Hello,

We mould plastic parts for garden-tool brands and now want a machine of our own to sell through DIY chains: a robotic lawn mower that stays inside a boundary wire, mulches as it goes and drives itself back to its charging station. We plan 15,000 a year. Our buyers have family lawns of up to 800 m², with banks up to 25°, and want the whole lawn gone over within a day.

The cut should be at least 280 mm wide, at three heights between 25 and 55 mm. The mower runs on 24 V, draws 63 W on average and works for 2.5 hours on a charge. It lives outdoors, so IP44. To fit the shelter over our station it may be up to 650 mm long, 650 mm wide and 260 mm high. One person carries it, so no more than 17 kg. The station exists already: it feeds 29.4 V, up to 3 A, through two contacts 28 mm apart that press up under the nose, 94 mm above the ground.

The owner sets the timetable on the machine itself. An emergency stop must work when it is slapped without aiming, with up to 200 N. The blades must stand still within 2 s of that, or of the mower being lifted. Where grass goes in and out, fingers must be kept away from the blades as ISO 13857 asks. The mower should survive a 300 N run into a tree, a hand leaning on the controls with 100 N, and a 400 N jerk when it is carried.

We aim at a factory cost of €190 without the station. Our largest moulding press clamps 800 t. We have no line for liquid sealants, and our assemblers work with screwdrivers and hand presses.

Kind regards

The designer's answer:

**What the lawn asks for**

Energy comes first: 63 W for 2.5 h is 158 Wh. A lithium-ion pack of 21 cells, seven in series, gives 25.2 V × 6.6 Ah = 166 Wh.

I budget 15.2 kg, or 149 N. A 25° bank pulls the mower back with 149 × sin 25° = 63 N. For the structure, the worst ordinary case is the whole weight on one wheel.

**Three short blades instead of one long bar**

A single 280 mm bar would do the cut with one motor. At the same tip speed and section, though, it carries 2.3 times the energy of a 120 mm blade into a stone, and it takes 280 mm of the body's length. Three 120 mm blades, the middle one 71 mm ahead, cut about 320 mm and take 191 mm. Their spindles stand √(71² + 100²) = 122.6 mm apart, so the swept circles clear by 2.6 mm and need no synchronising.

Each blade hangs directly on a bought 30 W motor. At 4,000 rpm that gives 0.07 N m, with no belt to wear.

A platform that raises all three motors would set the cutting height without tools, but it needs slides, a lock and moving seals. For cost, I leave it out. Flat blades cut at 40 mm. A cranked set cuts at 50 mm or, turned over, at about 30 mm, and is stored under the tail. Both are blanked from 1.52 mm stainless 420, hardened and ground on four edges. Turned aluminium hubs hold them.

**Two driven wheels and a heavy nose**

A steered axle would need a steering drive and a differential, and couldn't turn on the spot at the wire. I drive two wheels separately and let the nose rest on casters.

With a radius of 115 mm over the lugs, each wheel needs 63 × 0.115 / 2 = 3.6 N m on the bank. The motor gives 0.06 N m × 150 × 0.7 efficiency, about 6 N m. If one wheel has to push alone, it needs 7.2 N m before rolling drag, against a peak of 8.5. At 28 rpm the mower covers 20 m/min.

With the drives off, even after an emergency stop, plain gearmotors would let the mower creep down a steep bank towards anyone below. So each wheel's motor carries a brake that a spring closes when the current goes. It holds 0.06 × 150 = 9 N m at the wheel, more than the 7.2 that one wheel may have to bear. The controller opens the brakes with 5 W each and then holds them at half the voltage, which takes 2 × 5 / 4 = 2.5 W. They add 0.22 kg, which the budget covers. Switched off, the mower has to be carried, not pushed.

The battery could lie at the rear beside the main board. Instead it goes low between the casters, 223 mm ahead of the axle. I estimate the mass centre at 81 mm ahead of the axle and 105 mm high, so the mower tips backward at atan(81/105) = 38°. With the pack 60 mm behind the axle this falls to about 30°, which leaves too little for a jerky start.

**Carrying the wheels past the case**

The gearbox's own bearings shouldn't carry the wheel. Each stainless 303 axle runs in two sealed ball bearings 27.5 mm apart, in a die-cast aluminium housing bored to size. With 149 N at the wheel's middle, 36 mm outside the outer bearing, that bearing takes 149 × 63.5 / 27.5 = 344 N. The axle's forked end slides over a cross pin in the gearbox shaft and passes only torque.

One stamped frame of 3.42 mm galvanised steel holds all five motors and spreads their forces over twelve screws in the tub. At the bend of an ear, 149 N × 75 mm over 70 mm of width gives 82 MPa.

The wheels are moulded in PA6-GF30 with lugs all round. A hexagon drives them and an M6 screw holds them.

**Shells that suit the press, seals without sealant**

At this volume moulds pay. The case splits at axle height into a tub and a cover. Each covers about 0.17 m², which at 35 MPa in the cavity needs some 600 t of the 800 available. The tub is PP-GF30, cheap and stiff. The cover, console, lid and bumper are ASA, which stands sunlight unpainted. Walls carry draft, and most inside corners between them are rounded with half the wall.

A liquid bead in the seam is out. A sponge cord sits in the tub's flange and the rim squeezes it by 0.9 mm. O-rings seal the case screws, a die-cut foam gasket seals the console, and a membrane vent evens out the pressure.

The carrying bar is a hollow bow that no core could leave, so it is two PA6-GF30 halves screwed together.

**Fingers, trees and the emergency stop**

The blade guard is a moulded comb whose fins run the way the mower drives. The gaps stay under 8 mm and their mouths are 40 mm from a blade.

The bumper slides 15 mm against two springs of 4.9 N/mm. They absorb 1.4 J; the mower carries ½ × 15.2 × 0.337² = 0.86 J. Sealed switches let go after 1.5 mm, and the controller must cut the drives then.

The stop button is about 130 mm wide and swings on two arms that reach forward under the console, so any spot on it works. Its rim lands on the cover after 4 mm and keeps a slap off the switches. Two switches in series drop a relay, which cuts all five motors and brakes them through a resistor without software. The wheel brakes are fed through the same two switches, so they close as well.

When the nose is lifted, the casters drop 8 mm and their magnets leave Hall switches. Lifting by the rear bar leaves the casters loaded, so a gyro and accelerometer watch for that.

**Boards and leads**

The main board lies across the rear, close to the main switch and the charging socket. A narrow board across the nose holds the wire-sensing coils and the lift sensors. A third sits under the keys. Leads run forward above the frame. Pack, main switch, charging inlets and motors have different plugs, so none of these groups takes another's lead. The leads to the cover are long enough to lay it beside the tub.

**Building and opening it**

Axles, housings and motors are assembled on the frame, which drops into the tub on two pegs. Hubs, contacts, bumper, guard, blades and casters follow from below, then battery and boards from above. The cover is built aside with stop button, console and lid, then closed with twelve screws from below. Carrying bar and wheels come last.

For service the cover comes off to reach pack and fuse. There is no hatch, which saves a seal but makes a battery change a bench job.

**Check against the brief**

- Volume: met; shells are moulded, frame and blades stamped.
- Size: met, 580 × 590 × 230 mm over bumper, bar and lugs; 650 × 650 × 260 allowed.
- Mass: met, 15.2 of 17 kg.
- Wire, homing, mulching: not shown; to be tested on a lawn.
- Cut: met, about 320 mm wide at about 30, 40 and 50 mm. Changing height takes a hex key, and a screwdriver for the stored set.
- 24 V, 63 W, 2.5 h: 166 / 63 = 2.6 h on paper. Holding the wheel brakes open takes 2.5 W more, which misses the 63 W and leaves 166 / 65.5 = 2.53 h, nothing for ageing. It needs bigger cells and 2.5 W saved; the run is to be tested in wet grass.
- 800 m² in a day: one charge sweeps 20 × 150 × 0.32 = 960 m² before overlap. If half is lost, two runs do it, with at least 6.6 / 3 = 2.2 h of charging between them. To be tested.
- 25° banks: torque met by calculation, 12 N m against 7.2; tipping met at a steady climb only. The nose lifts at a push of 149 × cos 25° × 81 / 105 = 104 N and peak torque gives 2 × 8.5 / 0.115 = 148 N, so the controller must limit it. Grip to be tested. With the drives off, the wheel brakes hold 2 × 9 = 18 N m against the 7.2 that the bank asks for, so there too it comes down to grip. Nose down, the wheels carry 149 × (163 cos 25° − 105 sin 25°) / 244 = 63 N and must hold 63 N, more than wet grass is likely to allow: lugs or balance must change.
- Station: contacts met, 28 mm apart at 94 mm. The bumper hangs to 93 mm and needs a notch unless the station's yield to it.
- ISO 13857: met at the combs. The guard is open below, where only the lift and tilt sensing protects. It misses a hand slid through the 30 mm under the fins, where the standard asks for 850 mm to the blade, or 900 mm with children about: not met until the guard closes that gap.
- Stop without aiming: met by geometry; the whole button lies behind its hinge, and both switches are pressed 2.8 mm, which their data must show to be enough.
- Blades still within 2 s: estimated at 1.5 s once the relay drops; after a lift the sensing time comes on top. To be tested.
- IP44: to be tested.
- 200 N on the stop, 300 N on the bumper, 100 N on the lid or the bare console, 400 N on the bar: to be tested. The bumper's springs end near 170 N and its stops take the rest.
- Timetable set on the machine: met, with fifteen keys, a display and a clock on its own coin cell.
- Press: met by estimate, about 600 t. No liquid sealant: met.
- Hand assembly: open; screwdrivers and hand presses do but for spanners, circlip pliers and glue for six magnets, the display's window and other flat parts. I have yet to ask if the line can add these.
- €190: still to be costed. Changeable blades, bought motors and one frame for all five serve it; the wheel brakes weigh on it.

design.py (build123d, millimetres) builds the pieces and their assembly, and ends with product, the parts list, where each made piece names the folder of its shop programs. Its other words: bodies: what moves as one, the first standing still; joins: how the copies of a body hold; joints: a tree, each at 0 in the pose drawn; holds_by: the pair that keeps a setting, or hand, or load; lifted: off the floor for this move; stops: copies that meet at the end of a range; couples: gears, screws, belts and cables; followers: pushed along until they touch; rolls: how it runs on the floor; springs: their two ends; cables: drawn only; order: each copy with the way it comes from, and how far; show: about six seconds of the product at work; along: threaded on before the wire is fixed; yearly: how many are made in a year; spec: the ratings, loads, sizes and flows of such a product; turn: leaves its place by turning; drives: what moves each axis; unit: two parts of one bought reducer or screw. Part 1 of 3:

FILE: design.py
import functools
import math

from build123d import *

# Robotic lawn mower. x is forward, y left; the origin is on the ground under the axle.
# A plan is a list of corners (x, y, radius), anticlockwise; most give the left half only.

# ---------------------------------------------------------------- outside
AXLE_Z = 115
PLAN = [(394, 0, 300), (228, 229, 80), (20, 200, 900), (-100, 196, 6), (-120, 122, 260), (-127, 0, 1500)]
SEAM_Z = 117.4  # the cover's rim
GROOVE_WALL, GROOVE_DEEP, CORD = 1.1, 2, (3.3, 3.3)  # a groove in the tub's flange grips the sponge cord, which the rim squeezes by 0.9
COVER_WALL, COVER_DRAFT = 4, 5
ROOF = [  # x, height in the middle, y and height of the crease, height at ROOF_EDGE
    (-140, 194, 134, 192, 157), (-70, 200, 135, 197, 159), (0, 203, 136, 200, 161), (70, 203, 137, 200, 166),
    (140, 199, 137, 196, 169), (205, 189, 136, 186, 161), (270, 169, 134, 167, 139), (340, 136, 130, 133, 104)]
ROOF_EDGE, ROOF_BULGE, COVER_EDGE = 235, 1.5, 2.5
TROUGH = [(155, 0, 112), (118, 95, 78), (-190, 128, 0)]
TROUGH_Z, TROUGH_SLOPE = 182, 40
DOME = [(143, 0, 100), (110, 86, 68), (-106, 105, 8)]  # lid and front cap
DOME_ROOF = [(-115, 204, 194), (-60, 213, 203), (0, 216, 206), (50, 214, 205), (100, 208, 200), (150, 197, 189)]  # x, middle, at DOME_EDGE
DOME_EDGE, DOME_SLOPE, DOME_WALL, DOME_ROUND = 85, 32, 2.5, 5
LID_X, LID_ARC, LID_GAP = 84, 143, 0.6  # the seam between lid and cap
LID_Z = TROUGH_Z + 0.8
HINGE_X, HINGE_Z, HINGE_R, HINGE_PIN = 91, 205.5, 4, 3
LUG_Y, LUG_T, ARM_Y, ARM_T, HINGE_W, LID_OPEN = 6.5, 4, (3, 10), 2.4, 24, 102
PAD_X, PAD_Z = 78, (189, 193)  # where the arms' tails meet the console when the lid is open
FINGER_Y, FINGER_H = (73, 95), 11  # notches for a fingertip in the lid's rear rim
MAGNETS = [(-80, 79), (-80, -79)]
MAGNET_D, MAGNET_T, MAGNET_SUNK = 8, 3, 0.8
CONSOLE = [(92, 0, 120), (50, 79, 10), (-93, 92, 7)]
CONSOLE_Z, CONSOLE_WALL, GASKET_T = 193, 2.5, 1.4  # the gasket is squeezed from 2
CONSOLE_STEP, BEZEL = (1.2, 189.5), (2, 1)  # the step along its flank: width, top; the bead round the keypad: width, height
OVERLAY = [(70, 0, 95), (42, 60, 5), (-72, 71, 0)]
KEY_ROWS, KEY_PITCH, KEY = [(-13, 3), (-24, 4), (-35, 4), (-46, 4)], 17, (7, 11)
KEY_H = 1.8  # over the console's face, before the mat is squeezed
KEYS = [(x, (k - (n - 1) / 2) * KEY_PITCH) for x, n in KEY_ROWS for k in range(n)]
LAMP = (-13, 30)
LCD_X, LCD_VIEW = 14, (26, 50)
STOP = [(-58, 0, 95), (-76, 62, 28), (-111, 66, 8), (-116, 0, 600)]
STOP_ROOF = [(-125, 206, 197), (-90, 212, 202), (-50, 215, 205)]
STOP_TRAVEL, STOP_WALL, STOP_SLOPE, STOP_BAND, STOP_BACK = 4, 2.5, 9, 5, 24  # above a band at its rim, its back leans further
STOP_Z = TROUGH_Z + STOP_TRAVEL
BUMPER = [(388, 0, 250), (311, 168, 330), (214, 264, 200), (141, 296, 4), (124, 280, 4), (124, 272, 4), (134, 262, 4)]  # the last corner clears the wheel
BUMPER_BAY = [(411, 0, 300), (241.5, 232.5, 80), (20, 202, 0)]  # the cover's plan, with room for the travel
BUMPER_Z, BUMPER_WALL, BUMPER_TRAVEL = (93, 119), 3.5, 15
BAR_Y, BAR_Z, BAR_W, BAR_H, BAR_R, BAR_WALL = 172, 83, 30, 28, 11, 3.5
BAR_END, BAR_BEND_X, BAR_BEND_R, BAR_BEND = -48, -104, 77, 64
BAR_BOW_R = (BAR_Y - BAR_BEND_R * (1 - math.cos(math.radians(BAR_BEND)))) / math.cos(math.radians(BAR_BEND))
WHEEL_Y, WHEEL_W, WHEEL_R, WHEEL_WALL = 248.5, 27, 107, 4
SPOKES, SPOKE_W, WINDOW_R, SPOKE_TURN = 5, 40, 89, (133, 102)
LUGS, LUG_ROWS, LUG_D = 64, (0, 8, 0, -8), (6.2, 4.8)
CAP_D, CAP_SEAT, CAP_LEG, CAP_MOAT = 52, 46, 7, (49, 57, 1.2)  # the ring groove runs under the cap's rim, so that a screwdriver prises it off
LABEL_Y, LABEL_Z = (78, 148), (73, 111)
MAIN_SWITCH, SOCKET = (50, 92), (12, 88)  # y, z in the rear wall
PANEL_T, PANEL_SEAL = 2.5, 0.8  # the wall is sunk to a panel there, and a flat seal is squeezed from 1

# ---------------------------------------------------------------- inside, all
TUB_Z, TUB_WALL, TUB_DRAFT, LIP_H, FLANGE_T = 66, 4, 1.5, 7, 5.5
FLOOR_Z, FLANGE_Z = TUB_Z + TUB_WALL, SEAM_Z - 0.4
SHELF_X, SHELF_Z = 182, 100  # the raised floor over casters and bumper
BAY_X, BAY_Y = 262.5, 70.5  # between the casters the floor stays low for the battery, whose weight keeps the nose down on 30 degrees
MOUNT_Z = 80  # top of the bosses under the frame
RIB_ROOT = 1  # the radius at the foot of ribs and bosses; where walls meet it is half the wall
TUB_GATE, GUARD_GATE, GATE_RELIEF = (112, 0), (82, 0), (12, 1)  # each has a recess, so wide and deep, over the stub of the other's sprue
CAP_GATE = 5  # the width of the front cap's gate
SHUT_OFF = 4  # the lean of an opening's edge where the halves of its mould meet
PILOT = {2.2: 1.7, 2.9: 2.3, 3.9: 3.1, 4.8: 3.8}  # cored holes for thread-forming screws
CASE_SCREWS = [(-102, 85, 158), (-66, 137, 168), (50, 180, 160), (160, 200, 154), (252, 160, 141), (303, 22, 128)]  # x, y, joint face
CASE_SEAT, CASE_BOSS, CASE_RING = 3.5, 9.8, 4  # an O-ring of that bore lies on each chimney
RING_CORD, RING_SEAT = 1.5, (3.7, 1.2)  # an O-ring's seat is so much wider than its bore, and so deep
BAR_BOLTS = [(-58, BAR_Y), (-81, BAR_Y)]
BAR_SEAT = 4
FRAME_T, EAR_Y, EAR_W, EAR_TOP = 3.42, 175, 70, 25  # the steel frame under all five motors
FRAME = [(182, 42, 12), (126, 160, 20), (EAR_W / 2, 160, 0), (-EAR_W / 2, 160, 0), (-48, 140, 10), (-48, 56, 8), (10, 46, 12)]
FRAME_SCREWS = [(-37, 70), (-27, 148), (28, 148), (112, 146), (134, 74), (170, 34)]
FRAME_PEGS, PEG_D = [(24, 0), (100, 0)], 5  # they locate the frame, in a hole and a slot
GEAR_D, GEAR_L, MOTOR_L, GEAR_PCD, GEAR_PILOT, GEAR_RATIO = 42, 60, 60, 35, 25, 150  # 42 mm planetary gearmotor
WHEEL_BRAKE = (36, 22)  # diameter and length; it sits between drive motor and encoder, and a spring closes it when the current goes
GEAR_Y, GEAR_NOSE, GEAR_SHAFT, SHAFT_D = EAR_Y - FRAME_T, 5, 15, 8  # its pilot passes through the ear and centres the axle's housing
HOUSING_L, HOUSING_FLANGE, HOUSING_D, HOUSING_MOUTH, HOUSING_LIP = 46.5, (46, 5), (27.8, 26.4), 2, 18.4
BEARINGS, BEARING_Z = ((15, 24, 5), (12, 21, 5)), (7.5, 35)  # 6802 and 6801, and where they start in the housing
BEARING_PRESS, SEAT_PLAY, END_FLOAT = 0.006, 0.01, 0.2  # k5 journals, H7 seats
CIRCLIP, AXLE_SEAL = (25.2, 1.2), (12, 21, 4)  # DIN 472 for a bore of 24: groove, thickness
LIP_Z = (BEARING_Z[1] + BEARINGS[1][2] + END_FLOAT, HOUSING_L - AXLE_SEAL[2] - 0.5)  # the shoulder between outer bearing and seal
AXLE_Y, AXLE_L, AXLE_COLLAR, HEX_AF, HEX_L, AXLE_TAP, HEX_BLANK = EAR_Y + HOUSING_MOUTH, 70, 17, 10, 24, 14, 11.6
AXLE_BORE, AXLE_SLOT, CROSS_PIN, CROSS_PIN_Z = (8.4, 10.5), (3.175, 5.2), (3, 14), 3  # the forked end floats on the gearbox's pin and passes torque only
SLEEVE_Y, SLEEVE_D, SLEEVE_L, SLEEVE_LIP, SLEEVE_BEAD = 186, 32, 17.5, 2.5, (0.8, 4.2)  # the case's wall lies between its lip and its bead
BLADE_D, BLADE_W, BLADE_T, CUT_Z, CUT_WIDTH, STAGGER = 120, 26, 1.52, 40, 320, 71  # the flat set is fitted
BLADE_EDGE, BLADE_BEVEL = [(40, BLADE_W / 2), (59.5, 7)], 25  # all four edges are ground, so it cuts either way up
CRANK, CRANK_ANGLE, CRANK_X, SPARE_X = 10, 30, 18, -64  # the cranked set cuts at 30 or, turned over, at 50; it is kept in the guard's tail
CUTTER_X, CUTTER_Y = 82, (CUT_WIDTH - BLADE_D) / 2
CUTTERS = [(CUTTER_X, CUTTER_Y), (CUTTER_X + STAGGER, 0), (CUTTER_X, -CUTTER_Y)]
CUTTER_D, CUTTER_L, CUTTER_PCD, CUTTER_PILOT, CUTTER_SHAFT, SHAFT_FLAT, SHAFT_TAP = 52, 75, 38, 22, 36, 3.4, 11
CUTTER_RING, CUTTER_RING_SEAT = (14, 2.5), (19.4, 1.9)  # each motor has its own shaft seal; this O-ring seals the tub to its pilot's face
SEAL_PRESS = 0.15  # a lip seal's rubber case is that much over its seat
HUB_D, HUB_L, HUB_SPIGOT, HUB_NOSE, HUB_PCD, HUB_TAP, HUB_SET_Z = 31, 19, 12, 1.3, 22, 9, 12
GUARD_GAP, GUARD_WALL, GUARD_LOW, GUARD_Y = 6, 3.5, CUT_Z - CRANK, 190
FIN_T, FIN_PITCH, FIN_L, FIN_RAMP = 3, 10, 34, 25  # gaps under 8, and 40 from their mouth to a blade (ISO 13857)
GUARD_SCREWS = [(26, 56), (90, 146), (160, 56)]
CASTER_X, CASTER_Y, CASTER_TRAIL, CASTER_D, CASTER_W, CASTER_DROP = 266, 125, 22, 70, 26, 8
SOCKET_Z, SOCKET_D = (88, 114), 21
BUSH, BUSH_PRESS = (10, 14, 10, 18, 2), 0.08  # bore, outside, length, flange, its thickness; collar and clip keep them in
STEM_D, STEM_COLLAR, STEM_FLATS, STEM_TAIL, STEM_L, STEM_POCKET = 9.9, (16, 2.5), 14, 13, 42, 1
BOOT_L, BOOT_T = 24, 1.5  # blind rubber caps close the casters' sockets and the hole for the stop button's post
FORK_T, FORK_W, FORK_CROWN, FORK_EYE, FORK_PIN = 2.28, 30, 16, 10, 6
FORK_Z = SOCKET_Z[0] - BUSH[4] - STEM_COLLAR[1]
TAB_Z, TAB_BOSS, WASHER = (93, 97.5), 8, (4.3, 20, 1.25)  # the bumper's guides under the shelf
GUIDES, GUIDE_PLAY = [(292, 50), (212, 194)], (3.2, 0.3)  # play to each side: the front ones let it rock when one wing is hit
FINGER_X = 208  # a finger behind each switch keeps it pressed, and leaves it after 1.5 of the travel
APRON = [(345, 34, 0), (345, 240, 0), (199, 240, 0), (199, 150, 2), (FINGER_X, 150, 2), (FINGER_X, 172, 2), (262, 172, 10), (294, 146, 10), (294, 100, 6),
         (240, 100, 3), (240, 77, 3), (280, 77, 6), (280, 34, 4)]  # it ties wing, guides and spring together
SPRING_X, SPRING_Y, SPRING_Z, SPRING_D, TONGUE = (242, 278), 88, 106, 16, (9, 3, 10)  # tongue: width, thickness, length of its gusset
BUMP_SWITCH, BUMP_SCREWS, BUMP_PRESS = (223, 156), 9.5, 2.2
CONTACTS, CONTACT, CONTACT_FLATS = [(284, 14), (284, -14)], (12, 4, 18), 10  # head, its height, M6 shank
CONTACT_SEAL = 1.55  # the sealing washer is squeezed from 2
GROMMETS, VENT, GROMMET_HOLE = [(204, 108), (204, -108)], (-80, -78), 11  # a switch's plug passes the hole, then the grommet on its lead snaps in; the vent lies under the buzzer
BATTERY_X, BATTERY, PAD_T = 223, (130, 68, 57), 2  # 7 x 3 cells of 18 x 65, lying across
BATTERY_Z = FLOOR_Z + PAD_T
STRAP_W, STRAP_T, STRAP_Y, STRAP_SCREW, STRAP_Z = 22, 1.52, 69, 82, 114
BOARD_T = 1.6
MAIN_BOARD, MAIN_SIZE = (-61, 0, 104), (62, 252)
MAIN_SCREWS = [(x, y) for x in (-26, 6) for y in (-107, 0, 107)]
FRONT_BOARD, FRONT_SIZE = (272, 0, 133.5), (26, 260)  # its Hall switches lie on top, over the casters' magnets, whose north poles face up
FRONT_SCREWS = [(x, side * y) for x, y in ((-6, 58), (7, 107)) for side in (1, -1)]
KEY_BOARD, KEY_SIZE, KEY_HOLE = (-9, 0, 183.4), (90, 86), 2.5
KEY_SCREW_X, KEY_SCREW_Y = (-39, 5, 39), 38.5  # a screw at each corner of the key mat, and two ahead of the LCD
KEY_SCREWS = [(x, side * KEY_SCREW_Y) for x in KEY_SCREW_X for side in (-1, 1)]
CONSOLE_SCREWS = [(-59, 40), (-52, 76), (36, 66), (64, LUG_Y)]  # the first pair holds the gasket down along the stop button
CAP_SCREWS, CAP_RING = [(103, 30)], 3  # an O-ring under each boss of the cap
STOP_X, STOP_POST_D, STOP_SLEEVE, STOP_SEAT_Z, STOP_WASHER = -90, 7.4, (176, 188), 199, (4.3, 12, 1)  # a loose post carries the spring and keeps the button down
STOP_HINGE_X, STOP_ARM_Y, STOP_ARM_T, STOP_PIN = -32, 56, 4, (4, 12)  # the button swings on two arms that reach under the console
STOP_SWITCHES = [(-96, 40), (-96, -40)]  # in series, one under each end
# Keyed plugs on the boards: x, y on the board. VH and NV carry power, XH signals and the 0.2 A of each wheel brake.
MOTOR_PLUGS = {"left cutter": (23, 98), "middle cutter": (23, 80), "left wheel": (23, 62), "right wheel": (23, -62), "right cutter": (23, -98)}
CHARGE_PLUGS, BATTERY_PLUG, SWITCH_PLUG = {"contacts": (23, -80), "socket": (-15, 12)}, (23, 26), (-15, 48)
SIGNAL_PLUGS = {"left encoder": (23, 44), "right encoder": (23, -44), "display": (23, 3)}
CLIP_BASE, WIRE_CLIP, LOOM_Y = 1.4, (110, -54), -36  # cable clips stand here on the frame, and on the strap
STOP_PLUG, FRONT_PLUG, LOOM_PLUG, BUMP_PLUGS = (-15, -20), (23, -19), (-4, 20), [(-6, 97), (-6, -97)]
KEY_PLUG = (22, -36)  # beside the LCD, with its pins along x
VH_PITCH, NV_PITCH, XH_PITCH, POWER_H, XH_H = 3.96, 5, 2.5, 16.5, 9.8
# Places, pins and pitch. Motors, pack, main switch and charge inlets each have a housing of their own, so that none takes another's lead.
POWER_HEADERS = [(MOTOR_PLUGS.values(), 2, VH_PITCH), ([BATTERY_PLUG], 4, VH_PITCH), ([SWITCH_PLUG], 2, 2 * VH_PITCH), (CHARGE_PLUGS.values(), 2, NV_PITCH)]


# ---------------------------------------------------------------- helpers
def tan(degrees):
    return math.tan(math.radians(degrees))


def polar(r, degrees):
    return r * math.cos(math.radians(degrees)), r * math.sin(math.radians(degrees))


def both(half):
    """A plan from its left half."""
    return [*half, *((x, -y, *rest) for x, y, *rest in reversed(half) if y)]


def pairs(places):
    """Each place, and its twin on the right."""
    return [(x, side * y, *rest) for x, y, *rest in places for side in (1, -1)]


def mirrored(plan):
    return [(x, -y, r) for x, y, r in reversed(plan)]


def oblong(x0, x1, y0, y1, r=0):
    (x0, x1), (y0, y1) = sorted((x0, x1)), sorted((y0, y1))
    return [(x1, y0, r), (x1, y1, r), (x0, y1, r), (x0, y0, r)]


def outline(corners, z=0.0, inset=0.0, least=1):
    """A plan as lines and arcs at height z, moved in by inset; a round corner keeps the least radius."""
    ends = []
    for a, b, c in zip([corners[-1], *corners], corners, [*corners[1:], corners[0]]):
        at = Vector(b[0], b[1], z)
        u, v = (at - Vector(a[0], a[1], z)).normalized(), (Vector(c[0], c[1], z) - at).normalized()
        turn = math.atan2(u.cross(v).Z, u.dot(v))
        inward = Vector(-u.Y - v.Y, u.X + v.X).normalized()
        at += inward * (inset / math.cos(turn / 2))
        r = max(b[2] - math.copysign(1, turn) * inset, least) if b[2] else 0
        reach, rise = r * abs(math.tan(turn / 2)), math.copysign(r / math.cos(turn / 2) - r, turn)
        ends.append((at - u * reach, at + inward * rise, at + v * reach))
    edges = []
    for (start, middle, end), following in zip(ends, [*ends[1:], ends[0]]):
        if (end - start).length > 1e-6:
            edges.append(Edge.make_three_point_arc(start, middle, end))
        edges.append(Edge.make_line(end, following[0]))
    return Wire(edges)


def prism(corners, z0, z1, draft=0.0, inset=0.0, least=1):
    """A plan, moved in by inset at z0, carried to z1; it narrows that way by the draft."""
    if not draft:
        return Solid.extrude(Face(outline(corners, z0, inset, least)), (0, 0, z1 - z0))
    return Solid.make_loft([outline(corners, z0, inset, least), outline(corners, z1, inset + abs(z1 - z0) * tan(draft), least)], ruled=True)


def drafted(corners, z0, z1, angle, inset=0.0, least=1):
    """A prism whose sides are true planes and cones, for long fillets to run along."""
    body = prism(corners, z0, z1, 0, inset, least)
    return body.draft(body.faces() - body.faces().filter_by(Axis.Z), Plane((0, 0, z0), z_dir=(0, 0, z1 - z0)), angle)


def post(x, y, z0, z1, d, draft=0.0):
    """A round boss or core pin, d across at z0; it narrows toward z1 by the draft."""
    plane, h = Plane((x, y, z0), x_dir=(1, 0, 0), z_dir=(0, 0, z1 - z0)), abs(z1 - z0)
    return Solid.make_cone(d / 2, d / 2 - h * tan(draft), h, plane) if draft else Solid.make_cylinder(d / 2, h, plane)


def rod(start, way, d, length):
    return Solid.make_cylinder(d / 2, length, Plane(start, z_dir=way))


def rib(a, b, z0, z1, t=2.6):
    """A rib from a to b, t thick at its root z0."""
    along, up = Vector(b[0] - a[0], b[1] - a[1]), Vector(0, 0, z1 - z0)
    across, lean = along.cross(up).normalized(), up.length * tan(0.6)
    plane = Plane(Vector(a[0], a[1], z0) - across * (t / 2), x_dir=along, z_dir=across)
    return Solid.make_wedge(along.length, up.length, t, lean, lean, along.length - lean, t - lean, plane)


def turned(*profile):
    """A body turned about z from points (r, z)."""
    return Solid.revolve(Face(Wire.make_polygon([(r, 0, z) for r, z in profile])), 360, Axis.Z)


def drilled(d, z0, z1, pilot=None, deeper=0.0):
    """A blind hole along z, with the pilot drill's hole and point beyond it."""
    way, r = math.copysign(1, z1 - z0), (pilot or d) / 2
    step = [(r, z1), (r, z1 + way * deeper)] if pilot else []
    return turned((0, z0), (d / 2, z0), (d / 2, z1), *step, (0, z1 + way * (deeper + r / tan(59))))


def inside_corners(part, skin=None):
    """The edges at which two faces meet in a sharp inside corner, less those of its outer skin."""
    seen, corners = {}, ShapeList()
    for face in part.faces():
        for edge in face.edges():
            normal = face.normal_at(edge @ 0.5)
            if edge in seen and seen[edge].cross(normal).dot(edge % 0.5) > 0.5:
                corners.append(edge)
            seen[edge] = normal
    return corners.filter_by(lambda edge: skin.shell().distance_to(edge @ 0.5) > 0.1) if skin else corners


def roots(part, z):
    """The inside corners in which walls, ribs and bosses stand on a level face at z."""
    return inside_corners(part).filter_by(lambda edge: all(abs((edge @ t).Z - z) < 0.01 for t in (0, 0.5, 1)))


def rooted(features, z, way=1, r=RIB_ROOT):
    """Ribs and bosses that stand (1) or hang (-1) on a level face at z, with their roots rounded."""
    plate = prism(oblong(-400, 400, -400, 400), z, z - 10 * way)
    whole = plate.fuse(*features)
    return whole.fillet(r, roots(whole, z)) - plate


def ring_seat(x, y, z, bore):
    """The recess for an O-ring round a screw's hole, in a face at z that looks up."""
    return post(x, y, z, z - RING_SEAT[1], bore + RING_SEAT[0], 1)


def on_board(board, places):
    return [(board[0] + x, board[1] + y) for x, y in places]


# ---------------------------------------------------------------- skin
@functools.cache
def roof(wall=0.0):
    """The cover's top: a low crown between two creases, and a shoulder falling to each side."""
    sections = []
    for k, (x, top, y, crease, edge) in enumerate(ROOF):
        a, b = ROOF[max(k - 1, 0)], ROOF[min(k + 1, len(ROOF) - 1)]
        fall, lean = (b[1] - a[1]) / (b[0] - a[0]), (crease - edge) / (ROOF_EDGE - y)
        top, crease, edge = top - wall * math.hypot(1, fall), crease - wall * math.hypot(1, fall), edge - wall * math.hypot(1, fall, lean)
        bulge = (y + ROOF_EDGE) / 2, (crease + edge) / 2 + ROOF_BULGE
        with BuildLine(Plane.YZ.offset(x)) as section:
            ThreePointArc((ROOF_EDGE, edge), bulge, (y, crease))
            ThreePointArc((y, crease), (0, top), (-y, crease))
            ThreePointArc((-y, crease), (-bulge[0], bulge[1]), (-ROOF_EDGE, edge))
            Polyline((-ROOF_EDGE, edge), (-ROOF_EDGE, 0), (ROOF_EDGE, 0), (ROOF_EDGE, edge))
        sections.append(section.wire())
    return Solid.make_loft(sections)


def crown(rows, wall=0.0, wide=115):
    """The arched top of the lid or the button."""
    sections = []
    for x, top, edge in rows:
        low = top - (top - edge) * (wide / DOME_EDGE) ** 2 - wall * 1.05
        with BuildLine(Plane.YZ.offset(x)) as section:
            ThreePointArc((wide, low), (0, top - wall), (-wide, low))
            Polyline((-wide, low), (-wide, AXLE_Z), (wide, AXLE_Z), (wide, low))
        sections.append(section.wire())
    return Solid.make_loft(sections)


def leaning(corners, z, slope, wall, top, least=1):
    """Side walls that lean in from height z; with a wall, the room inside them, which runs on below z."""
    below = 1 if wall else 0
    return prism(corners, z - below, top, slope, wall / math.cos(math.radians(slope)) - below * tan(slope), least)


@functools.cache
def cover_body(wall=0.0):
    with BuildPart() as body:
        add(leaning(both(PLAN), SEAM_Z, COVER_DRAFT, wall, 215, max(0.6 * wall, 1)))
        add(roof(wall), mode=Mode.INTERSECT)
        add(prism(both(TROUGH), TROUGH_Z - wall, 215, -TROUGH_SLOPE, -wall * tan(45 - TROUGH_SLOPE / 2)), mode=Mode.SUBTRACT)
    return body.part


@functools.cache
def dome_body(wall=0.0, z=LID_Z):
    with BuildPart() as body:
        add(leaning(both(DOME), z, DOME_SLOPE, wall, 222))
        add(crown(DOME_ROOF, wall), mode=Mode.INTERSECT)
        fillet(body.faces().sort_by(Axis.Z)[-1].edges(), DOME_ROUND - wall)
    return body.part


@functools.cache
def stop_body(wall=0.0):
    sections = []
    for up in (-1 if wall else 0, STOP_BAND, STOP_ROOF[-1][1] - STOP_Z):
        lean = max(up - STOP_BAND, 0) * (tan(STOP_BACK) - tan(STOP_SLOPE))
        plan = [*STOP[:2], *((x + lean, y, r) for x, y, r in STOP[2:])]
        sections.append(outline(both(plan), STOP_Z + up, wall / math.cos(math.radians(STOP_SLOPE)) + up * tan(STOP_SLOPE)))
    with BuildPart() as body:
        add(Solid.make_loft(sections, ruled=True))
        add(crown(STOP_ROOF, wall), mode=Mode.INTERSECT)
        fillet(body.faces().sort_by(Axis.Z)[-1].edges(), 4 - wall)
    return body.part


def axle_way():
    return rod((0, -250, AXLE_Z), (0, 1, 0), SLEEVE_D, 500)


def height(shape, x, y):
    """The top of a shape over a point."""
    return max(p.Z for p, _ in shape.find_intersection_points(Axis((x, y, 0), (0, 0, 1))))


# ---------------------------------------------------------------- cover and console
STOP_SADDLES = [side * (STOP_ARM_Y + u * (STOP_ARM_T / 2 + 1.6)) for side in (1, -1) for u in (1, -1)]


def make_cover():
    with BuildPart() as cover:
        add(cover_body())
        fillet(roots(cover.part, TROUGH_Z), COVER_WALL / 2)
        walls = [e for f in cover.faces() if abs(f.normal_at().Z) < 0.2 for e in f.edges()]
        fillet([e for e in walls if walls.count(e) == 1 and (e @ 0.5).Z > SEAM_Z + 1], COVER_EDGE)
        skin = cover.part
        add(cover_body(COVER_WALL), mode=Mode.SUBTRACT)
        fillet(inside_corners(cover.part, skin), COVER_WALL / 2)
        with BuildPart():  # screw bosses and ribs
            add([post(x, y, z, 205, CASE_BOSS, -0.6) for x, y, z in pairs(CASE_SCREWS)])
            add([rib((x, -y), (x, y), 205, z) for x, y, z in ((180, 170, 175), (225, 170, 165), (290, 105, 146))])
            for (x, y, z), ahead in zip(CASE_SCREWS[1:5], (0, 0, 0, 60)):  # ties to the wall
                add([rib((x, s * y), (x + ahead, s * (y + 60)), 205, z + 3) for s in (1, -1)])
            add(cover_body(COVER_WALL / 2), mode=Mode.INTERSECT)
        fillet(inside_corners(cover.part, skin), RIB_ROOT)
        add([post(x, y, z, height(cover_body(), x, y) - COVER_WALL - 0.5, PILOT[3.9], 0.5) for x, y, z in pairs(CASE_SCREWS)], mode=Mode.SUBTRACT)
        add([post(STOP_X, 0, TROUGH_Z - 1, z, 12.6, 1) for z in STOP_SLEEVE])  # round the stop button's post
        add(post(STOP_X, 0, *STOP_SLEEVE, STOP_POST_D + 2, 0.5), mode=Mode.SUBTRACT)
        add(post(STOP_X, 0, TROUGH_Z - 3, TROUGH_Z - 16, SOCKET_D, 1) - post(STOP_X, 0, TROUGH_Z - 3, TROUGH_Z - 16, SOCKET_D - 4.4, -1))
        for y in STOP_SADDLES:  # the stop button's pins lie in these
            add(rib((STOP_HINGE_X - 5, y), (STOP_HINGE_X + 5, y), TROUGH_Z - 1, STOP_Z + 1.5))
            add(rod((STOP_HINGE_X, y - 2, STOP_Z), (0, 1, 0), STOP_PIN[0] + 0.3, 4), mode=Mode.SUBTRACT)
            add(prism(oblong(STOP_HINGE_X - STOP_PIN[0] / 2 - 0.15, STOP_HINGE_X + STOP_PIN[0] / 2 + 0.15, y - 2, y + 2), STOP_Z, STOP_Z + 2, -12), mode=Mode.SUBTRACT)
        with BuildSketch(Plane.XY.offset(TROUGH_Z)):  # for display board, stop switches and screws
            with Locations((KEY_BOARD[0] + 1, 0)):
                RectangleRounded(KEY_SIZE[0] - 2, KEY_SIZE[1] + 2, 3)
            with Locations(*STOP_SWITCHES):
                Circle(6.2)
            with Locations(*pairs(CONSOLE_SCREWS + CAP_SCREWS)):
                Circle(1.7)
        extrude(amount=-COVER_WALL, taper=1, mode=Mode.SUBTRACT)
        add([ring_seat(x, y, TROUGH_Z, CAP_RING) for x, y in pairs(CAP_SCREWS)], mode=Mode.SUBTRACT)
        nose = outline(both(DOME)).bounding_box().max.X  # a recess under the front cap's rim takes the stub of its gate
        add(prism(oblong(nose - 5, nose, -CAP_GATE / 2 - 1.5, CAP_GATE / 2 + 1.5, 0.5), TROUGH_Z, TROUGH_Z - GATE_RELIEF[1], 3, least=0.4), mode=Mode.SUBTRACT)
        add(axle_way(), mode=Mode.SUBTRACT)
    return cover.part


def stop_bay(gap, z0, z1, draft=-1):
    """The room round the stop button."""
    return prism(both([*STOP[:2], (-140, 69, 0)]), z0, z1, draft, -gap)


def arm_ways(wall, z0, z1, draft=SHUT_OFF):
    """The tunnels under the console for the stop button's arms."""
    half = STOP_PIN[1] / 2 + 0.6
    return [prism(oblong(STOP_X + 8, STOP_HINGE_X + 6, y - half, y + half), z0, z1, draft, -wall) for y in (STOP_ARM_Y, -STOP_ARM_Y)]


def console_body(wall=0.0):
    low = TROUGH_Z + GASKET_T
    with BuildPart() as body:
        add(leaning(both(CONSOLE), low, 12, wall, CONSOLE_Z - wall))
        if not wall:
            add(prism(both(CONSOLE), low, low + CONSOLE_WALL, 3, -4))
            add(prism(both(CONSOLE), low, CONSOLE_STEP[1], 12, -CONSOLE_STEP[0]))
        else:
            add(arm_ways(wall, low - 2, CONSOLE_Z, -1), mode=Mode.SUBTRACT)
        add(stop_bay(1.5 + wall, low - 2, CONSOLE_Z + 1), mode=Mode.SUBTRACT)
    return body.part


def hinge_side(profile, y, thick):
    """The side view of a lug or arm of the hinge, with its round eye."""
    with BuildPart() as leaf:
        with BuildSketch(Plane.XZ.offset(-y)):
            Polygon(*profile, align=None)
            with Locations((HINGE_X, HINGE_Z)):
                Circle(HINGE_R)
        extrude(amount=thick / 2, both=True)
    return leaf.part


def hinge_leaf(profile, y, z0, z1, thick):
    """So thick at its root z0, and drafted toward z1."""
    return hinge_side(profile, y, 2 * thick) & rib((30, y), (120, y), z0, z1, thick)


def hinge_bore(d):
    return rod((HINGE_X, -20, HINGE_Z), (0, 1, 0), d, 40)


MAGNET_DEEP = MAGNET_T + MAGNET_SUNK


def make_console():
    low, under, board = TROUGH_Z + GASKET_T, CONSOLE_Z - CONSOLE_WALL, KEY_BOARD[2] + BOARD_T
    lug = [(HINGE_X - 16, low), (HINGE_X + HINGE_R + 0.5, low), (HINGE_X + HINGE_R, HINGE_Z), (HINGE_X - HINGE_R, HINGE_Z), (HINGE_X - 16, CONSOLE_Z - 1)]
    with BuildPart() as console:
        add(console_body())
        add([hinge_leaf(lug, y, low, 212, LUG_T) for y in (LUG_Y, -LUG_Y)])
        add(prism(oblong(PAD_X - 6, PAD_X + 0.1, -HINGE_W / 2, HINGE_W / 2), low + 1, PAD_Z[1], 0.6))
        for room in (console_body(CONSOLE_WALL), *arm_ways(0, low, under)):
            add(room.fillet(CONSOLE_WALL / 2, room.faces().sort_by(Axis.Z)[-1].edges()), mode=Mode.SUBTRACT)
        add([rib((STOP_HINGE_X - 4, y), (STOP_HINGE_X + 4, y), under + 1, STOP_Z + STOP_PIN[0] / 2 + 0.2, 2) for y in STOP_SADDLES])  # they keep the button's pins in
        with BuildPart():
            add(prism(both(OVERLAY), CONSOLE_Z, CONSOLE_Z + BEZEL[1], 20, -0.4 - BEZEL[0]))
            add(prism(both(OVERLAY), CONSOLE_Z, CONSOLE_Z + BEZEL[1], -20, -0.4), mode=Mode.SUBTRACT)
            add(prism(oblong(-90, OVERLAY[2][0] + 1, -90, 90), CONSOLE_Z, CONSOLE_Z + BEZEL[1], -20), mode=Mode.SUBTRACT)
        add(prism(oblong(PAD_X - 9, PAD_X, -HINGE_W / 2, HINGE_W / 2), low, under, 1, CONSOLE_WALL), mode=Mode.SUBTRACT)
        for y in (LUG_Y, -LUG_Y):  # each lug stands on the cover, and a rib ties it to a screw
            add(rib((HINGE_X - 8, y), (HINGE_X + HINGE_R + 0.5, y), low, TROUGH_Z, LUG_T))
            add(rib((CONSOLE_SCREWS[-1][0], y), (PAD_X - 2, y), under + 1, low, 2))
        backing = rib(*on_board(KEY_BOARD, pairs([(KEY_SCREW_X[1], KEY_SCREW_Y)])), under + 1, board + 0.5, 1.9)  # it stiffens the face along the key mat's front bead
        for places, z, d, ribs in ((pairs(CONSOLE_SCREWS), TROUGH_Z, 2.9, []), (on_board(KEY_BOARD, KEY_SCREWS), board, 2.2, [backing])):
            add(rooted([post(x, y, under + 1, z, 6.2, 1) for x, y in places] + ribs, under, -1))
            add([post(x, y, z, CONSOLE_Z - 1.4, PILOT[d], 0.5) for x, y in places], mode=Mode.SUBTRACT)
        add(rooted([post(x, y, under + 1, CONSOLE_Z - MAGNET_DEEP - 2, MAGNET_D + 4, 1) for x, y in MAGNETS], under, -1))
        add([post(x, y, CONSOLE_Z, CONSOLE_Z - MAGNET_DEEP, MAGNET_D + 0.1) for x, y in MAGNETS], mode=Mode.SUBTRACT)
        with BuildSketch(Plane.XY.offset(CONSOLE_Z)):
            add(key_holes(0.3))
        extrude(amount=-CONSOLE_WALL, mode=Mode.SUBTRACT)
        with BuildSketch(Plane.XY.offset(CONSOLE_Z)):  # rebate for the window
            with Locations((LCD_X, 0)):
                RectangleRounded(LCD_VIEW[0] + 6.6, LCD_VIEW[1] + 6.6, 2)
        extrude(amount=-1, mode=Mode.SUBTRACT)
        add(hinge_bore(HINGE_PIN + 0.1), mode=Mode.SUBTRACT)
    return console.part


def key_holes(gap):
    with BuildSketch() as holes:
        with Locations(*KEYS):
            RectangleRounded(KEY[0] + 2 * gap, KEY[1] + 2 * gap, 1.5 + gap)
        with Locations(LAMP):
            Circle(1.5 + gap)
        with Locations((LCD_X, 0)):
            RectangleRounded(*LCD_VIEW, 1.5)
    return holes.sketch


def make_overlay():
    with BuildPart() as overlay:
        add(prism(both(OVERLAY), 0, 0.5))
        add(stop_bay(2.5, -1, 1, 0), mode=Mode.SUBTRACT)
        extrude(key_holes(0.3), 0.5, mode=Mode.SUBTRACT)
    return overlay.part


def make_window():
    with BuildPart() as window:
        with BuildSketch():
            RectangleRounded(LCD_VIEW[0] + 6, LCD_VIEW[1] + 6, 2)
        extrude(amount=1)
    return window.part


MAT = oblong(KEY_ROWS[-1][0] - 7, KEY_ROWS[0][0] + 7, -34.5, 34.5, 3)
TACT_H = 1.5


def make_key_mat():
    under, board = CONSOLE_Z - CONSOLE_WALL, KEY_BOARD[2] + BOARD_T
    with BuildPart() as mat:
        add(prism(MAT, board, under, 1))
        add(prism(MAT, board, under - 1, 1, 1.6), mode=Mode.SUBTRACT)
        add(prism(MAT, under, under + 0.75, 5, 0.2) - prism(MAT, under, under + 0.75, -5, 1.6))  # this bead is squeezed against the console
        with Locations(*KEYS):
            add(prism(oblong(-KEY[0] / 2, KEY[0] / 2, -KEY[1] / 2, KEY[1] / 2, 1.5), under, CONSOLE_Z + KEY_H, 2))
        add(post(*LAMP, under, CONSOLE_Z + 0.5, 3, 2))  # light guide
        add([post(x, y, under - 1, board + TACT_H + 0.45, 3.4, 3) for x, y in KEYS])
    return mat.part


def make_console_gasket():
    with BuildPart() as gasket:
        add(prism(both(CONSOLE), 0, 2, inset=-3.5))
        add([stop_bay(1.5, -1, 3, 0), *arm_ways(0, -1, 3, 0)], mode=Mode.SUBTRACT)
        with BuildPart(mode=Mode.SUBTRACT):
            add(prism(both(CONSOLE), 0, 2, inset=2.5))
            add([stop_bay(5.5, -1, 3, 0), *arm_ways(4, -1, 3, 0)], mode=Mode.SUBTRACT)
    return gasket.part


def lid_plan():
    """What of the dome is lid: behind the seam, and clear of the stop button."""
    with BuildPart() as plan:
        add(post(LID_X - LID_ARC, 0, TROUGH_Z - 2, 225, 2 * LID_ARC, 0.6))
        add(stop_bay(1.5, TROUGH_Z - 3, 226), mode=Mode.SUBTRACT)
    return plan.part


def when_shut(x, z):
    """Where a point of the open lid lies when the lid is shut."""
    at = Vector(x - HINGE_X, z - HINGE_Z).rotate(Axis.Z, LID_OPEN)
    return HINGE_X + at.X, HINGE_Z + at.Y


TAIL_TIP = when_shut(PAD_X + 4, PAD_Z[0] - 2)
LID_ARM = [(40, 211), (68, 195), *(when_shut(PAD_X, z) for z in PAD_Z[::-1]), TAIL_TIP, (HINGE_X, HINGE_Z + 1), (HINGE_X, HINGE_Z + HINGE_R), (LID_X, HINGE_Z + HINGE_R), (68, 211.2), (39.8, 213.3)]


def finger_notches():
    return [prism(oblong(DOME[2][0] - 4, DOME[2][0] + 17, s * FINGER_Y[0], s * FINGER_Y[1]), LID_Z, LID_Z + FINGER_H, 15) for s in (1, -1)]


def make_lid():
    with BuildPart() as lid:
        add(dome_body())
        add(dome_body(DOME_WALL), mode=Mode.SUBTRACT)
        add(lid_plan(), mode=Mode.INTERSECT)
        add(finger_notches(), mode=Mode.SUBTRACT)
        with BuildPart():  # seats of the magnets, which rest on the console
            add([post(x, y, CONSOLE_Z, 210, MAGNET_D + 3.6, -1) for x, y in MAGNETS])
            add([post(x, y, CONSOLE_Z, 210, MAGNET_D - 1.2, 1) for x, y in MAGNETS], mode=Mode.SUBTRACT)
            add(dome_body(DOME_WALL / 2), mode=Mode.INTERSECT)
        add([post(x, y, CONSOLE_Z, CONSOLE_Z + MAGNET_DEEP, MAGNET_D + 0.1) for x, y in MAGNETS], mode=Mode.SUBTRACT)
        add([hinge_leaf(LID_ARM, s * y, 214, 190, ARM_T) for y in ARM_Y for s in (1, -1)])
        add(hinge_bore(HINGE_PIN + 0.25), mode=Mode.SUBTRACT)
    return lid.part


NOTCH_X, NOTCH_Y = HINGE_X + HINGE_R + 2, HINGE_W / 2 + 0.4  # the notch's cheeks keep the hinge pin in


@functools.cache
def cap_body(wall=0.0):
    with BuildPart() as body:
        add(dome_body(wall, TROUGH_Z))
        add(post(LID_X - LID_ARC, 0, TROUGH_Z - 2, 225, 2 * (LID_ARC + LID_GAP + wall), -0.6), mode=Mode.SUBTRACT)
        add(prism(oblong(60, NOTCH_X, -NOTCH_Y, NOTCH_Y), TROUGH_Z - 2, 225, -0.6, -wall), mode=Mode.SUBTRACT)
    return body.part


def tail_way(wall):
    """The opening under the cap's roof that the lid's tails swing through."""
    way = prism(oblong(NOTCH_X - 5, NOTCH_X + 8, -NOTCH_Y - 1, NOTCH_Y + 1), TROUGH_Z - 1, 212, 1)
    return dome_body(wall, TROUGH_Z) & way & prism(oblong(NOTCH_X - 4, DOME[0][0], -HINGE_W, HINGE_W), TROUGH_Z - 1, 212, SHUT_OFF)


def make_front_cap():
    with BuildPart() as cap:
        add(cap_body())
        add(cap_body(DOME_WALL), mode=Mode.SUBTRACT)
        with BuildPart():  # ribs and screw bosses
            add([rib((LID_X - 10, y), (DOME[0][0], y), 210, TROUGH_Z, 1.9) for _, y in pairs(CAP_SCREWS)])
            add([post(x, y, TROUGH_Z, 210, CAP_RING + RING_SEAT[0] + 1.2, -0.6) for x, y in pairs(CAP_SCREWS)])
            add(cap_body(DOME_WALL / 2), mode=Mode.INTERSECT)
        fillet(inside_corners(cap.part, cap_body()), DOME_WALL / 3)  # more would sink the glossy face
        add(tail_way(DOME_WALL), mode=Mode.SUBTRACT)
        add([post(x, y, TROUGH_Z, height(cap_body(), x, y) - DOME_WALL - 0.3, PILOT[2.9], 0.5) for x, y in pairs(CAP_SCREWS)], mode=Mode.SUBTRACT)
    return cap.part


PLUNGER_Z, PLUNGER_GAP = TROUGH_Z + PANEL_SEAL + 10, 0.3
STOP_TURN = round(math.degrees(math.asin(STOP_TRAVEL / (STOP_HINGE_X - outline(both(STOP)).bounding_box().min.X))), 2)  # until its rear rim lands


def make_stop_button():
    with BuildPart() as button:
        add(stop_body())
        add(stop_body(STOP_WALL), mode=Mode.SUBTRACT)
        with BuildPart():  # the spring's seat, the crosses that press the switches, and ribs behind the arms
            for x, y, z in ((STOP_X, 0, STOP_SEAT_Z), *((*at, PLUNGER_Z + PLUNGER_GAP) for at in STOP_SWITCHES)):
                add([rib((x - 30, y), (x + 40, y), 215, z, 2), rib((x, y - 9), (x, y + 9), 215, z, 2)])
            add([rib((STOP_X - 30, y), (STOP_X + 30, y), 215, STOP_Z + 1, 2) for y in (STOP_ARM_Y, -STOP_ARM_Y)])
            add(stop_body(STOP_WALL / 2), mode=Mode.INTERSECT)
        for y in (STOP_ARM_Y, -STOP_ARM_Y):
            add([rib((STOP_X + 8, y), (STOP_HINGE_X, y), STOP_Z, STOP_Z + high, STOP_ARM_T) for high in (4, -1)])
            add(rod((STOP_HINGE_X, y - STOP_PIN[1] / 2, STOP_Z), (0, 1, 0), *STOP_PIN))
        top = height(stop_body(), STOP_X, 0)
        add(post(STOP_X, 0, STOP_SLEEVE[0], top - 1.4, STOP_POST_D, -0.5))
        add(post(STOP_X, 0, STOP_SLEEVE[0], top - STOP_WALL - 1, PILOT[3.9], 0.5), mode=Mode.SUBTRACT)
    return button.part


# ---------------------------------------------------------------- tub
TUB_INSET = COVER_WALL + 0.3  # at the flange
SHELF = both([(450, 300, 0), (SHELF_X, 300, 0), (SHELF_X, BAY_Y, 2), (BAY_X, BAY_Y, 7)])
SPRING_ROOM = SPRING_D / 2 + 0.4
RISES = [(SHELF, SHELF_Z)] + [(oblong(-200, BAR_END + 2, s * (BAR_Y - BAR_W / 2 - 2), s * 300, 5), BAR_Z + BAR_H / 2) for s in (1, -1)]


def tub_inset(z, wall=0.0):
    return TUB_INSET + wall + (FLANGE_Z - z) * tan(TUB_DRAFT)


def tub_walls(wall=0.0, top=FLANGE_Z):
    low = TUB_Z + wall
    if wall > 0:
        return prism(both(PLAN), top, low, TUB_DRAFT, tub_inset(top, wall), 0.6 * wall)
    levels = (top, tub_inset(top, wall)), (low + 2, tub_inset(low + 2, wall)), (low, tub_inset(low, wall) + 2)
    return Solid.make_loft([outline(both(PLAN), z, inset) for z, inset in levels], ruled=True)


def spring_pockets(wall=0.0):
    ways = [oblong(SPRING_X[0], SPRING_X[1] + TONGUE[2] + 1, y - SPRING_ROOM, y + SPRING_ROOM) for y in (SPRING_Y, -SPRING_Y)]
    return [prism(plan, SPRING_Z + SPRING_ROOM + wall, SHELF_Z - 1, -0.6, -wall) for plan in ways]


@functools.cache
def tub_body(wall=0.0):
    """The floor is raised over the casters, the bumper's springs and the ends of the carrying bar."""
    with BuildPart() as body:
        add(tub_walls(wall, FLANGE_Z + (LIP_H + 1 if wall else -1)))
        add([prism(plan, z + wall, TUB_Z - 1, -TUB_DRAFT, -wall) for plan, z in RISES], mode=Mode.SUBTRACT)
        add(spring_pockets(0.75 * wall), mode=Mode.SUBTRACT)
    return body.part


def floor_at(x):
    return SHELF_Z if x > SHELF_X else TUB_Z


@functools.cache
def in_rear_wall(y, z):
    """Where a panel part sits in the rear wall, on the floor of its recess; its z points out."""
    at, normal = min(tub_walls().find_intersection_points(Axis((0, y, z), (1, 0, 0))), key=lambda hit: hit[0].X)
    return Plane(at - normal * (TUB_WALL - PANEL_T), x_dir=normal.cross(Vector(0, 0, 1)), z_dir=normal).location


REAR_HOLES = [(MAIN_SWITCH, 20.4, 24), (SOCKET, 8.3, 13)]  # place, hole, recess
BUMP_SWITCH_SCREWS = pairs([(BUMP_SWITCH[0] - 3, BUMP_SWITCH[1] + s * BUMP_SCREWS / 2) for s in (1, -1)])
FLOOR_HOLES = [(x, y, GROMMET_HOLE) for x, y in (*GROMMETS, VENT)] + [(x, y, 6.5) for x, y in CONTACTS]
WELL_X = BATTERY_X - BATTERY[1] / 2 - 2.4  # the wall behind the battery
TUB_RIBS = [((-116, 0), (122, 0)), ((-115, 56), (WELL_X, 56)), ((-106, 107), (40, 107)), ((-55, -152), (-55, 152)), ((0, -191), (0, 191)),
            ((122, -207), (122, 207)), ((-43, 147), (179, 147)), ((160, 56), (160, 147))]
SHELF_RIBS = [((180, 140), (254, 140)), ((192, BAY_Y - 2), (192, 216)), ((BAY_X - 2, 0), (317, 0)), ((BAY_X - 2, 66), (309, 66))]
SPARE_SCREWS, CASTERS = pairs([(SPARE_X, HUB_PCD / 2)]), pairs([(CASTER_X, CASTER_Y)])

def make_tub():
    shelf, ledge, seat = SHELF_Z + TUB_WALL, BAR_Z + BAR_H / 2, CUTTER_RING_SEAT[0]
    from_above = [(x, y, MOUNT_Z, 3.9) for x, y in pairs(FRAME_SCREWS)] + [(x, y, STRAP_Z, 3.9) for x, y in pairs([(BATTERY_X, STRAP_SCREW)])]
    from_above += [(x, y, board[2], 2.9) for board, places in ((MAIN_BOARD, MAIN_SCREWS), (FRONT_BOARD, FRONT_SCREWS)) for x, y in on_board(board, places)]
    from_below = [(x, y, TUB_Z, 11.4, 3.9) for x, y in pairs(GUARD_SCREWS) + SPARE_SCREWS] + [(x, y, ledge, 18, 4.8) for x, y in pairs(BAR_BOLTS)]
    from_below += [(x, y, TAB_Z[0] - 0.3, 15, 3.9) for x, y in pairs(GUIDES)] + [(x, y, SHELF_Z, 10, 2.2) for x, y in BUMP_SWITCH_SCREWS]
    # what stands on the floor, on the ledges over the bar and on the shelf
    standing = {FLOOR_Z: [rib((WELL_X, 2 - BAY_Y), (WELL_X, BAY_Y - 2), FLOOR_Z - 1, SHELF_Z - 2, 3.4)], ledge + TUB_WALL: [], shelf: []}
    for ribs, z in ((TUB_RIBS, FLOOR_Z), (SHELF_RIBS, shelf)):
        standing[z] += [rib(a, b, z - 1, z + 8) for a, b in sorted({tuple(sorted((x, s * y) for x, y in ends)) for ends in ribs for s in (1, -1)})]
    for x, y, z, d in from_above:
        standing[floor_at(x) + TUB_WALL].append(post(x, y, z, floor_at(x) + 1, 2.2 * d + 0.8, -0.6))
    for x, y, z, deep, d in from_below:
        standing[max(z, floor_at(x)) + TUB_WALL].append(post(x, y, max(z, floor_at(x)) + 1, z + deep + 2, 2.2 * d + 0.8, 1))
    standing[FLOOR_Z] += [Pos(x, y, MOUNT_Z) * turned((0, -11), (PEG_D / 2 + 0.1, -11), (PEG_D / 2 - 0.05, FRAME_T + 1), (PEG_D / 2 - 1, FRAME_T + 3), (0, FRAME_T + 3)) for x, y in FRAME_PEGS]
    standing[FLOOR_Z] += [post(x, y, FLOOR_Z - 1, MOUNT_Z - 0.4, seat + 5, 1) for x, y in CUTTERS]
    standing[shelf] += [post(x, y, SHELF_Z + 2, SOCKET_Z[1], SOCKET_D, 1) for x, y in CASTERS]
    # what hangs under the shelf: the bumper's guides and the rails that it slides on, and the casters' sockets
    hanging = [post(x, y, SHELF_Z + 1, TAB_Z[0] - 0.3, TAB_BOSS + 0.1, 0.6) for x, y in pairs(GUIDES)]
    hanging += [rib((x - 8, y + s), (x + 13, y + s), SHELF_Z + 1, TAB_Z[1] + 0.3) for x, y in pairs(GUIDES) for s in (12, -12)]
    hanging += [post(x, y, SHELF_Z + 2, SOCKET_Z[0], SOCKET_D, 1) for x, y in CASTERS]
    hanging += [rib((x + u * 9, y + v * 9), (x + u * 21, y + v * 21), SHELF_Z + 1, SOCKET_Z[0] + 3) for x, y in CASTERS for u, v in ((-1, 0), (0, 1), (0, -1))]
    with BuildPart() as tub:
        add(tub_body())
        add(prism(both(PLAN), FLANGE_Z, FLANGE_Z - FLANGE_T, 2))
        add(prism(both(PLAN), FLANGE_Z, FLANGE_Z + LIP_H, COVER_DRAFT, TUB_INSET, 0.5 * COVER_WALL))  # the lip inside the cover
        add(tub_body(TUB_WALL), mode=Mode.SUBTRACT)
        for pocket in spring_pockets():  # square only at its rear end, where the spring is seated
            add(pocket.fillet(TUB_WALL / 2, [e for e in pocket.edges() if (e @ 0.5).Z > SHELF_Z and (e @ 0.5).X > SPRING_X[0] + 1]), mode=Mode.SUBTRACT)
        for z in (*standing, ledge, SHELF_Z):
            fillet(roots(tub.part, z), TUB_WALL / 2)
        add(prism(both(PLAN), FLANGE_Z, FLANGE_Z - GROOVE_DEEP, 0.6, GROOVE_WALL) - prism(both(PLAN), FLANGE_Z, FLANGE_Z - GROOVE_DEEP, -0.6, TUB_INSET), mode=Mode.SUBTRACT)
        add([rooted(features, z) for z, features in standing.items()])
        add(rooted(hanging, SHELF_Z, -1))
        # chimneys of the case screws
        add([rooted([post(x, y, z, floor_at(x), 14, -0.6)], floor_at(x) + TUB_WALL) for x, y, z in pairs(CASE_SCREWS)])
        add([post(x, y, z - CASE_SEAT, floor_at(x) - 1, 8.4, -0.6) for x, y, z in pairs(CASE_SCREWS)], mode=Mode.SUBTRACT)
        add([post(x, y, z, z - CASE_SEAT, 4.4) + ring_seat(x, y, z, CASE_RING) for x, y, z in pairs(CASE_SCREWS)], mode=Mode.SUBTRACT)
        # the bosses' holes; the tall ones are cored from below too
        add([post(x, y, z, max(z - 14, floor_at(x) + 2.2), PILOT[d], 0.5) for x, y, z, d in from_above], mode=Mode.SUBTRACT)
        add([post(x, y, floor_at(x), z - 16.5, d + 0.8, 0.6) for x, y, z, d in from_above if z - floor_at(x) > 22], mode=Mode.SUBTRACT)
        add([post(x, y, z, z + deep, PILOT[d], 0.5) for x, y, z, deep, d in from_below], mode=Mode.SUBTRACT)
        cheek = SPRING_X[1] + 1.8  # these keep each spring in its pocket until the bumper is on
        add([rib((cheek, y + s * (SPRING_ROOM - 2.2)), (cheek, y + s * (SPRING_ROOM + 1)), SPRING_Z + SPRING_ROOM + 1, SHELF_Z + 1) for y in (SPRING_Y, -SPRING_Y) for s in (1, -1)])
        floor, r, (z0, z1) = MOUNT_Z - CUTTER_RING_SEAT[1], (BUSH[1] - BUSH_PRESS) / 2, SOCKET_Z
        add([post(x, y, *size, -1) for x, y in CUTTERS for size in ((floor - 3, TUB_Z, seat - 2), (floor, floor - 3, SHAFT_D + 4), (floor, MOUNT_Z, seat))], mode=Mode.SUBTRACT)
        add([Pos(x, y) * turned((0, z0), (r + 0.5, z0), (r, z0 + 0.5), (r, z1 - 0.5), (r + 0.5, z1), (0, z1)) for x, y in CASTERS], mode=Mode.SUBTRACT)
        add(post(*GUARD_GATE, TUB_Z, TUB_Z + GATE_RELIEF[1], GATE_RELIEF[0], 45), mode=Mode.SUBTRACT)
        add([post(x, y, floor_at(x) + TUB_WALL, floor_at(x), d, 1) for x, y, d in FLOOR_HOLES], mode=Mode.SUBTRACT)
        for at, d, recess in REAR_HOLES:
            add(rod(in_rear_wall(*at).position - Vector(10, 0, 0), (1, 0, 0), d, 20), mode=Mode.SUBTRACT)
            add(in_rear_wall(*at) * post(0, 0, 0, 3, recess, -15), mode=Mode.SUBTRACT)
        add(axle_way(), mode=Mode.SUBTRACT)
        add(prism(oblong(-SLEEVE_D / 2, SLEEVE_D / 2, -250, 250), AXLE_Z, AXLE_Z + 12, -2), mode=Mode.SUBTRACT)
    return tub.part


def rim_seal(side):
    """Sponge cord, pressed into the groove of the tub's flange; its ends press on the axle sleeves."""
    low, middle = FLANGE_Z - GROOVE_DEEP, (GROOVE_WALL + TUB_INSET) / 2
    with BuildPart() as seal:
        add(prism(both(PLAN), low, low + CORD[1], inset=middle - CORD[0] / 2))
        add(prism(both(PLAN), low, low + CORD[1], inset=middle + CORD[0] / 2), mode=Mode.SUBTRACT)
        split(bisect_by=Plane((side * SLEEVE_D / 4, 0, 0), z_dir=(side, 0, 0)))
        add(axle_way(), mode=Mode.SUBTRACT)
    return seal.part


def make_front_seal():
    return rim_seal(1)


def make_rear_seal():
    return rim_seal(-1)


def make_label():
    with BuildPart() as label:
        add(tub_walls(-0.2))
        add(tub_walls(), mode=Mode.SUBTRACT)
        add(prism(oblong(-150, -80, *LABEL_Y), *LABEL_Z), mode=Mode.INTERSECT)
    return label.part


# ---------------------------------------------------------------- bumper, bar and guard
def bumper_body(wall=0.0):
    """The bumper's ring; with a wall, the channel in its underside."""
    low, top = BUMPER_Z
    with BuildPart() as body:
        add(prism(both(BUMPER), TAB_Z[0] - bool(wall), top - wall, 2, wall))
        if not wall:
            chamfer(body.faces().sort_by(Axis.Z)[-1].edges(), 1.5)
            add(Solid.make_loft([outline(both(BUMPER_BAY), z, -w) for z, w in ((top - 1, 11), (top + 1.5, 5.5), (top + 6, 2.8))], ruled=True)
                & prism(both(BUMPER), top - 2, top + 8, 2, 3))
        add(prism(both(BUMPER_BAY), TAB_Z[0] - 2, top + 9, -1, -wall), mode=Mode.SUBTRACT)
    return body.part


def make_bumper():
    under = BUMPER_Z[1] - BUMPER_WALL
    with BuildPart() as bumper:
        add(bumper_body())
        with BuildPart(mode=Mode.SUBTRACT) as channel:
            add(drafted(both(BUMPER), TAB_Z[0] - 1, under, 2, BUMPER_WALL, 0.8 * BUMPER_WALL))
            fillet(channel.faces().sort_by(Axis.Z)[-1].edges(), BUMPER_WALL / 2)
            add(rooted([drafted(both(BUMPER_BAY), TAB_Z[0] - 2, under + 1, -1, -BUMPER_WALL)], under, -1, BUMPER_WALL / 2), mode=Mode.SUBTRACT)
        with BuildPart():  # ribs across the wings
            add(rooted([rib(polar(240, a), polar(345, a), BUMPER_Z[1] - 1, BUMPER_Z[0] + 4, 2.2) for a in (47, 53, 58, -47, -53, -58)], under, -1))
            add(bumper_body(BUMPER_WALL / 2), mode=Mode.INTERSECT)
        with BuildPart():
            add([prism(plan, *TAB_Z, 2) for plan in (APRON, mirrored(APRON))])
            add(prism(both(BUMPER_BAY), TAB_Z[0], TAB_Z[1], inset=-1.5), mode=Mode.INTERSECT)
        fillet(roots(bumper.part, TAB_Z[1]), BUMPER_WALL / 2)
        for x, y, play in pairs([(*at, play) for at, play in zip(GUIDES, GUIDE_PLAY)]):
            slot = oblong(x - TAB_BOSS / 2 - 0.05, x + TAB_BOSS / 2 + BUMPER_TRAVEL + 0.05, y - TAB_BOSS / 2 - play, y + TAB_BOSS / 2 + play, TAB_BOSS / 2)
            add(prism(slot, *TAB_Z, -0.6), mode=Mode.SUBTRACT)
        for s in (1, -1):  # the tongues that bear on the springs, each with a lead-in, and the fingers that press the switches
            (wide, t, long), x, y, top = TONGUE, SPRING_X[1], s * SPRING_Y, SPRING_Z + SPRING_D / 2
            plate = oblong(x, x + t, y - wide / 2, y + wide / 2)
            add([prism(plate, TAB_Z[1] - 1, top - 1.5, 0.6), prism(plate, top - 1.5, top, 28, 0.17), rib((x + 1, y), (x + long, y), TAB_Z[1] - 1, top - 3, t)])
            add(rib((FINGER_X - 1.6, s * BUMP_SWITCH[1] - 3.5), (FINGER_X - 1.6, s * BUMP_SWITCH[1] + 3.5), TAB_Z[1] - 1, SHELF_Z - 0.8))
    return bumper.part


@functools.cache
def bar_path(short=0.0):
    with BuildLine() as path:
        arm = Line((BAR_END - short, BAR_Y), (BAR_BEND_X, BAR_Y))
        bend = JernArc(arm @ 1, arm % 1, BAR_BEND_R, BAR_BEND)
        bow = JernArc(bend @ 1, bend % 1, BAR_BOW_R, 180 - 2 * BAR_BEND)
        bend = JernArc(bow @ 1, bow % 1, BAR_BEND_R, BAR_BEND)
        Line(bend @ 1, (BAR_END - short, -BAR_Y))
    return path.wire()


BAR_SCREWS, BAR_RIBS = (0.22, 0.4, 0.6, 0.78), (0.13, 0.31, 0.5, 0.69, 0.87)  # along the bar


def bar_places(along):
    return [(p.X, p.Y) for p in map(bar_path().position_at, along)]


def bar_body(side, wall=0.0, high=None):
    """The upper (1) or lower (-1) half of the bar, from its seam at z = 0."""
    w, h = BAR_W / 2 - wall, high or BAR_H / 2 - wall
    with BuildPart() as body:
        with BuildSketch(Plane.YZ.offset(BAR_END - wall)) as section:
            with Locations((BAR_Y, 0)):
                Polygon(*[(-w, 0), (w, 0), (w - h * tan(4), side * h), (h * tan(4) - w, side * h)][::side], align=None)
            if not high:
                fillet([v for v in section.vertices() if abs(v.Y) > 1], BAR_R - wall)
        sweep(path=bar_path(wall))
        add(prism(oblong(BAR_END - wall - 0.01, 0, -200, 200), 0, side * BAR_H, -1), mode=Mode.SUBTRACT)
    return body.part
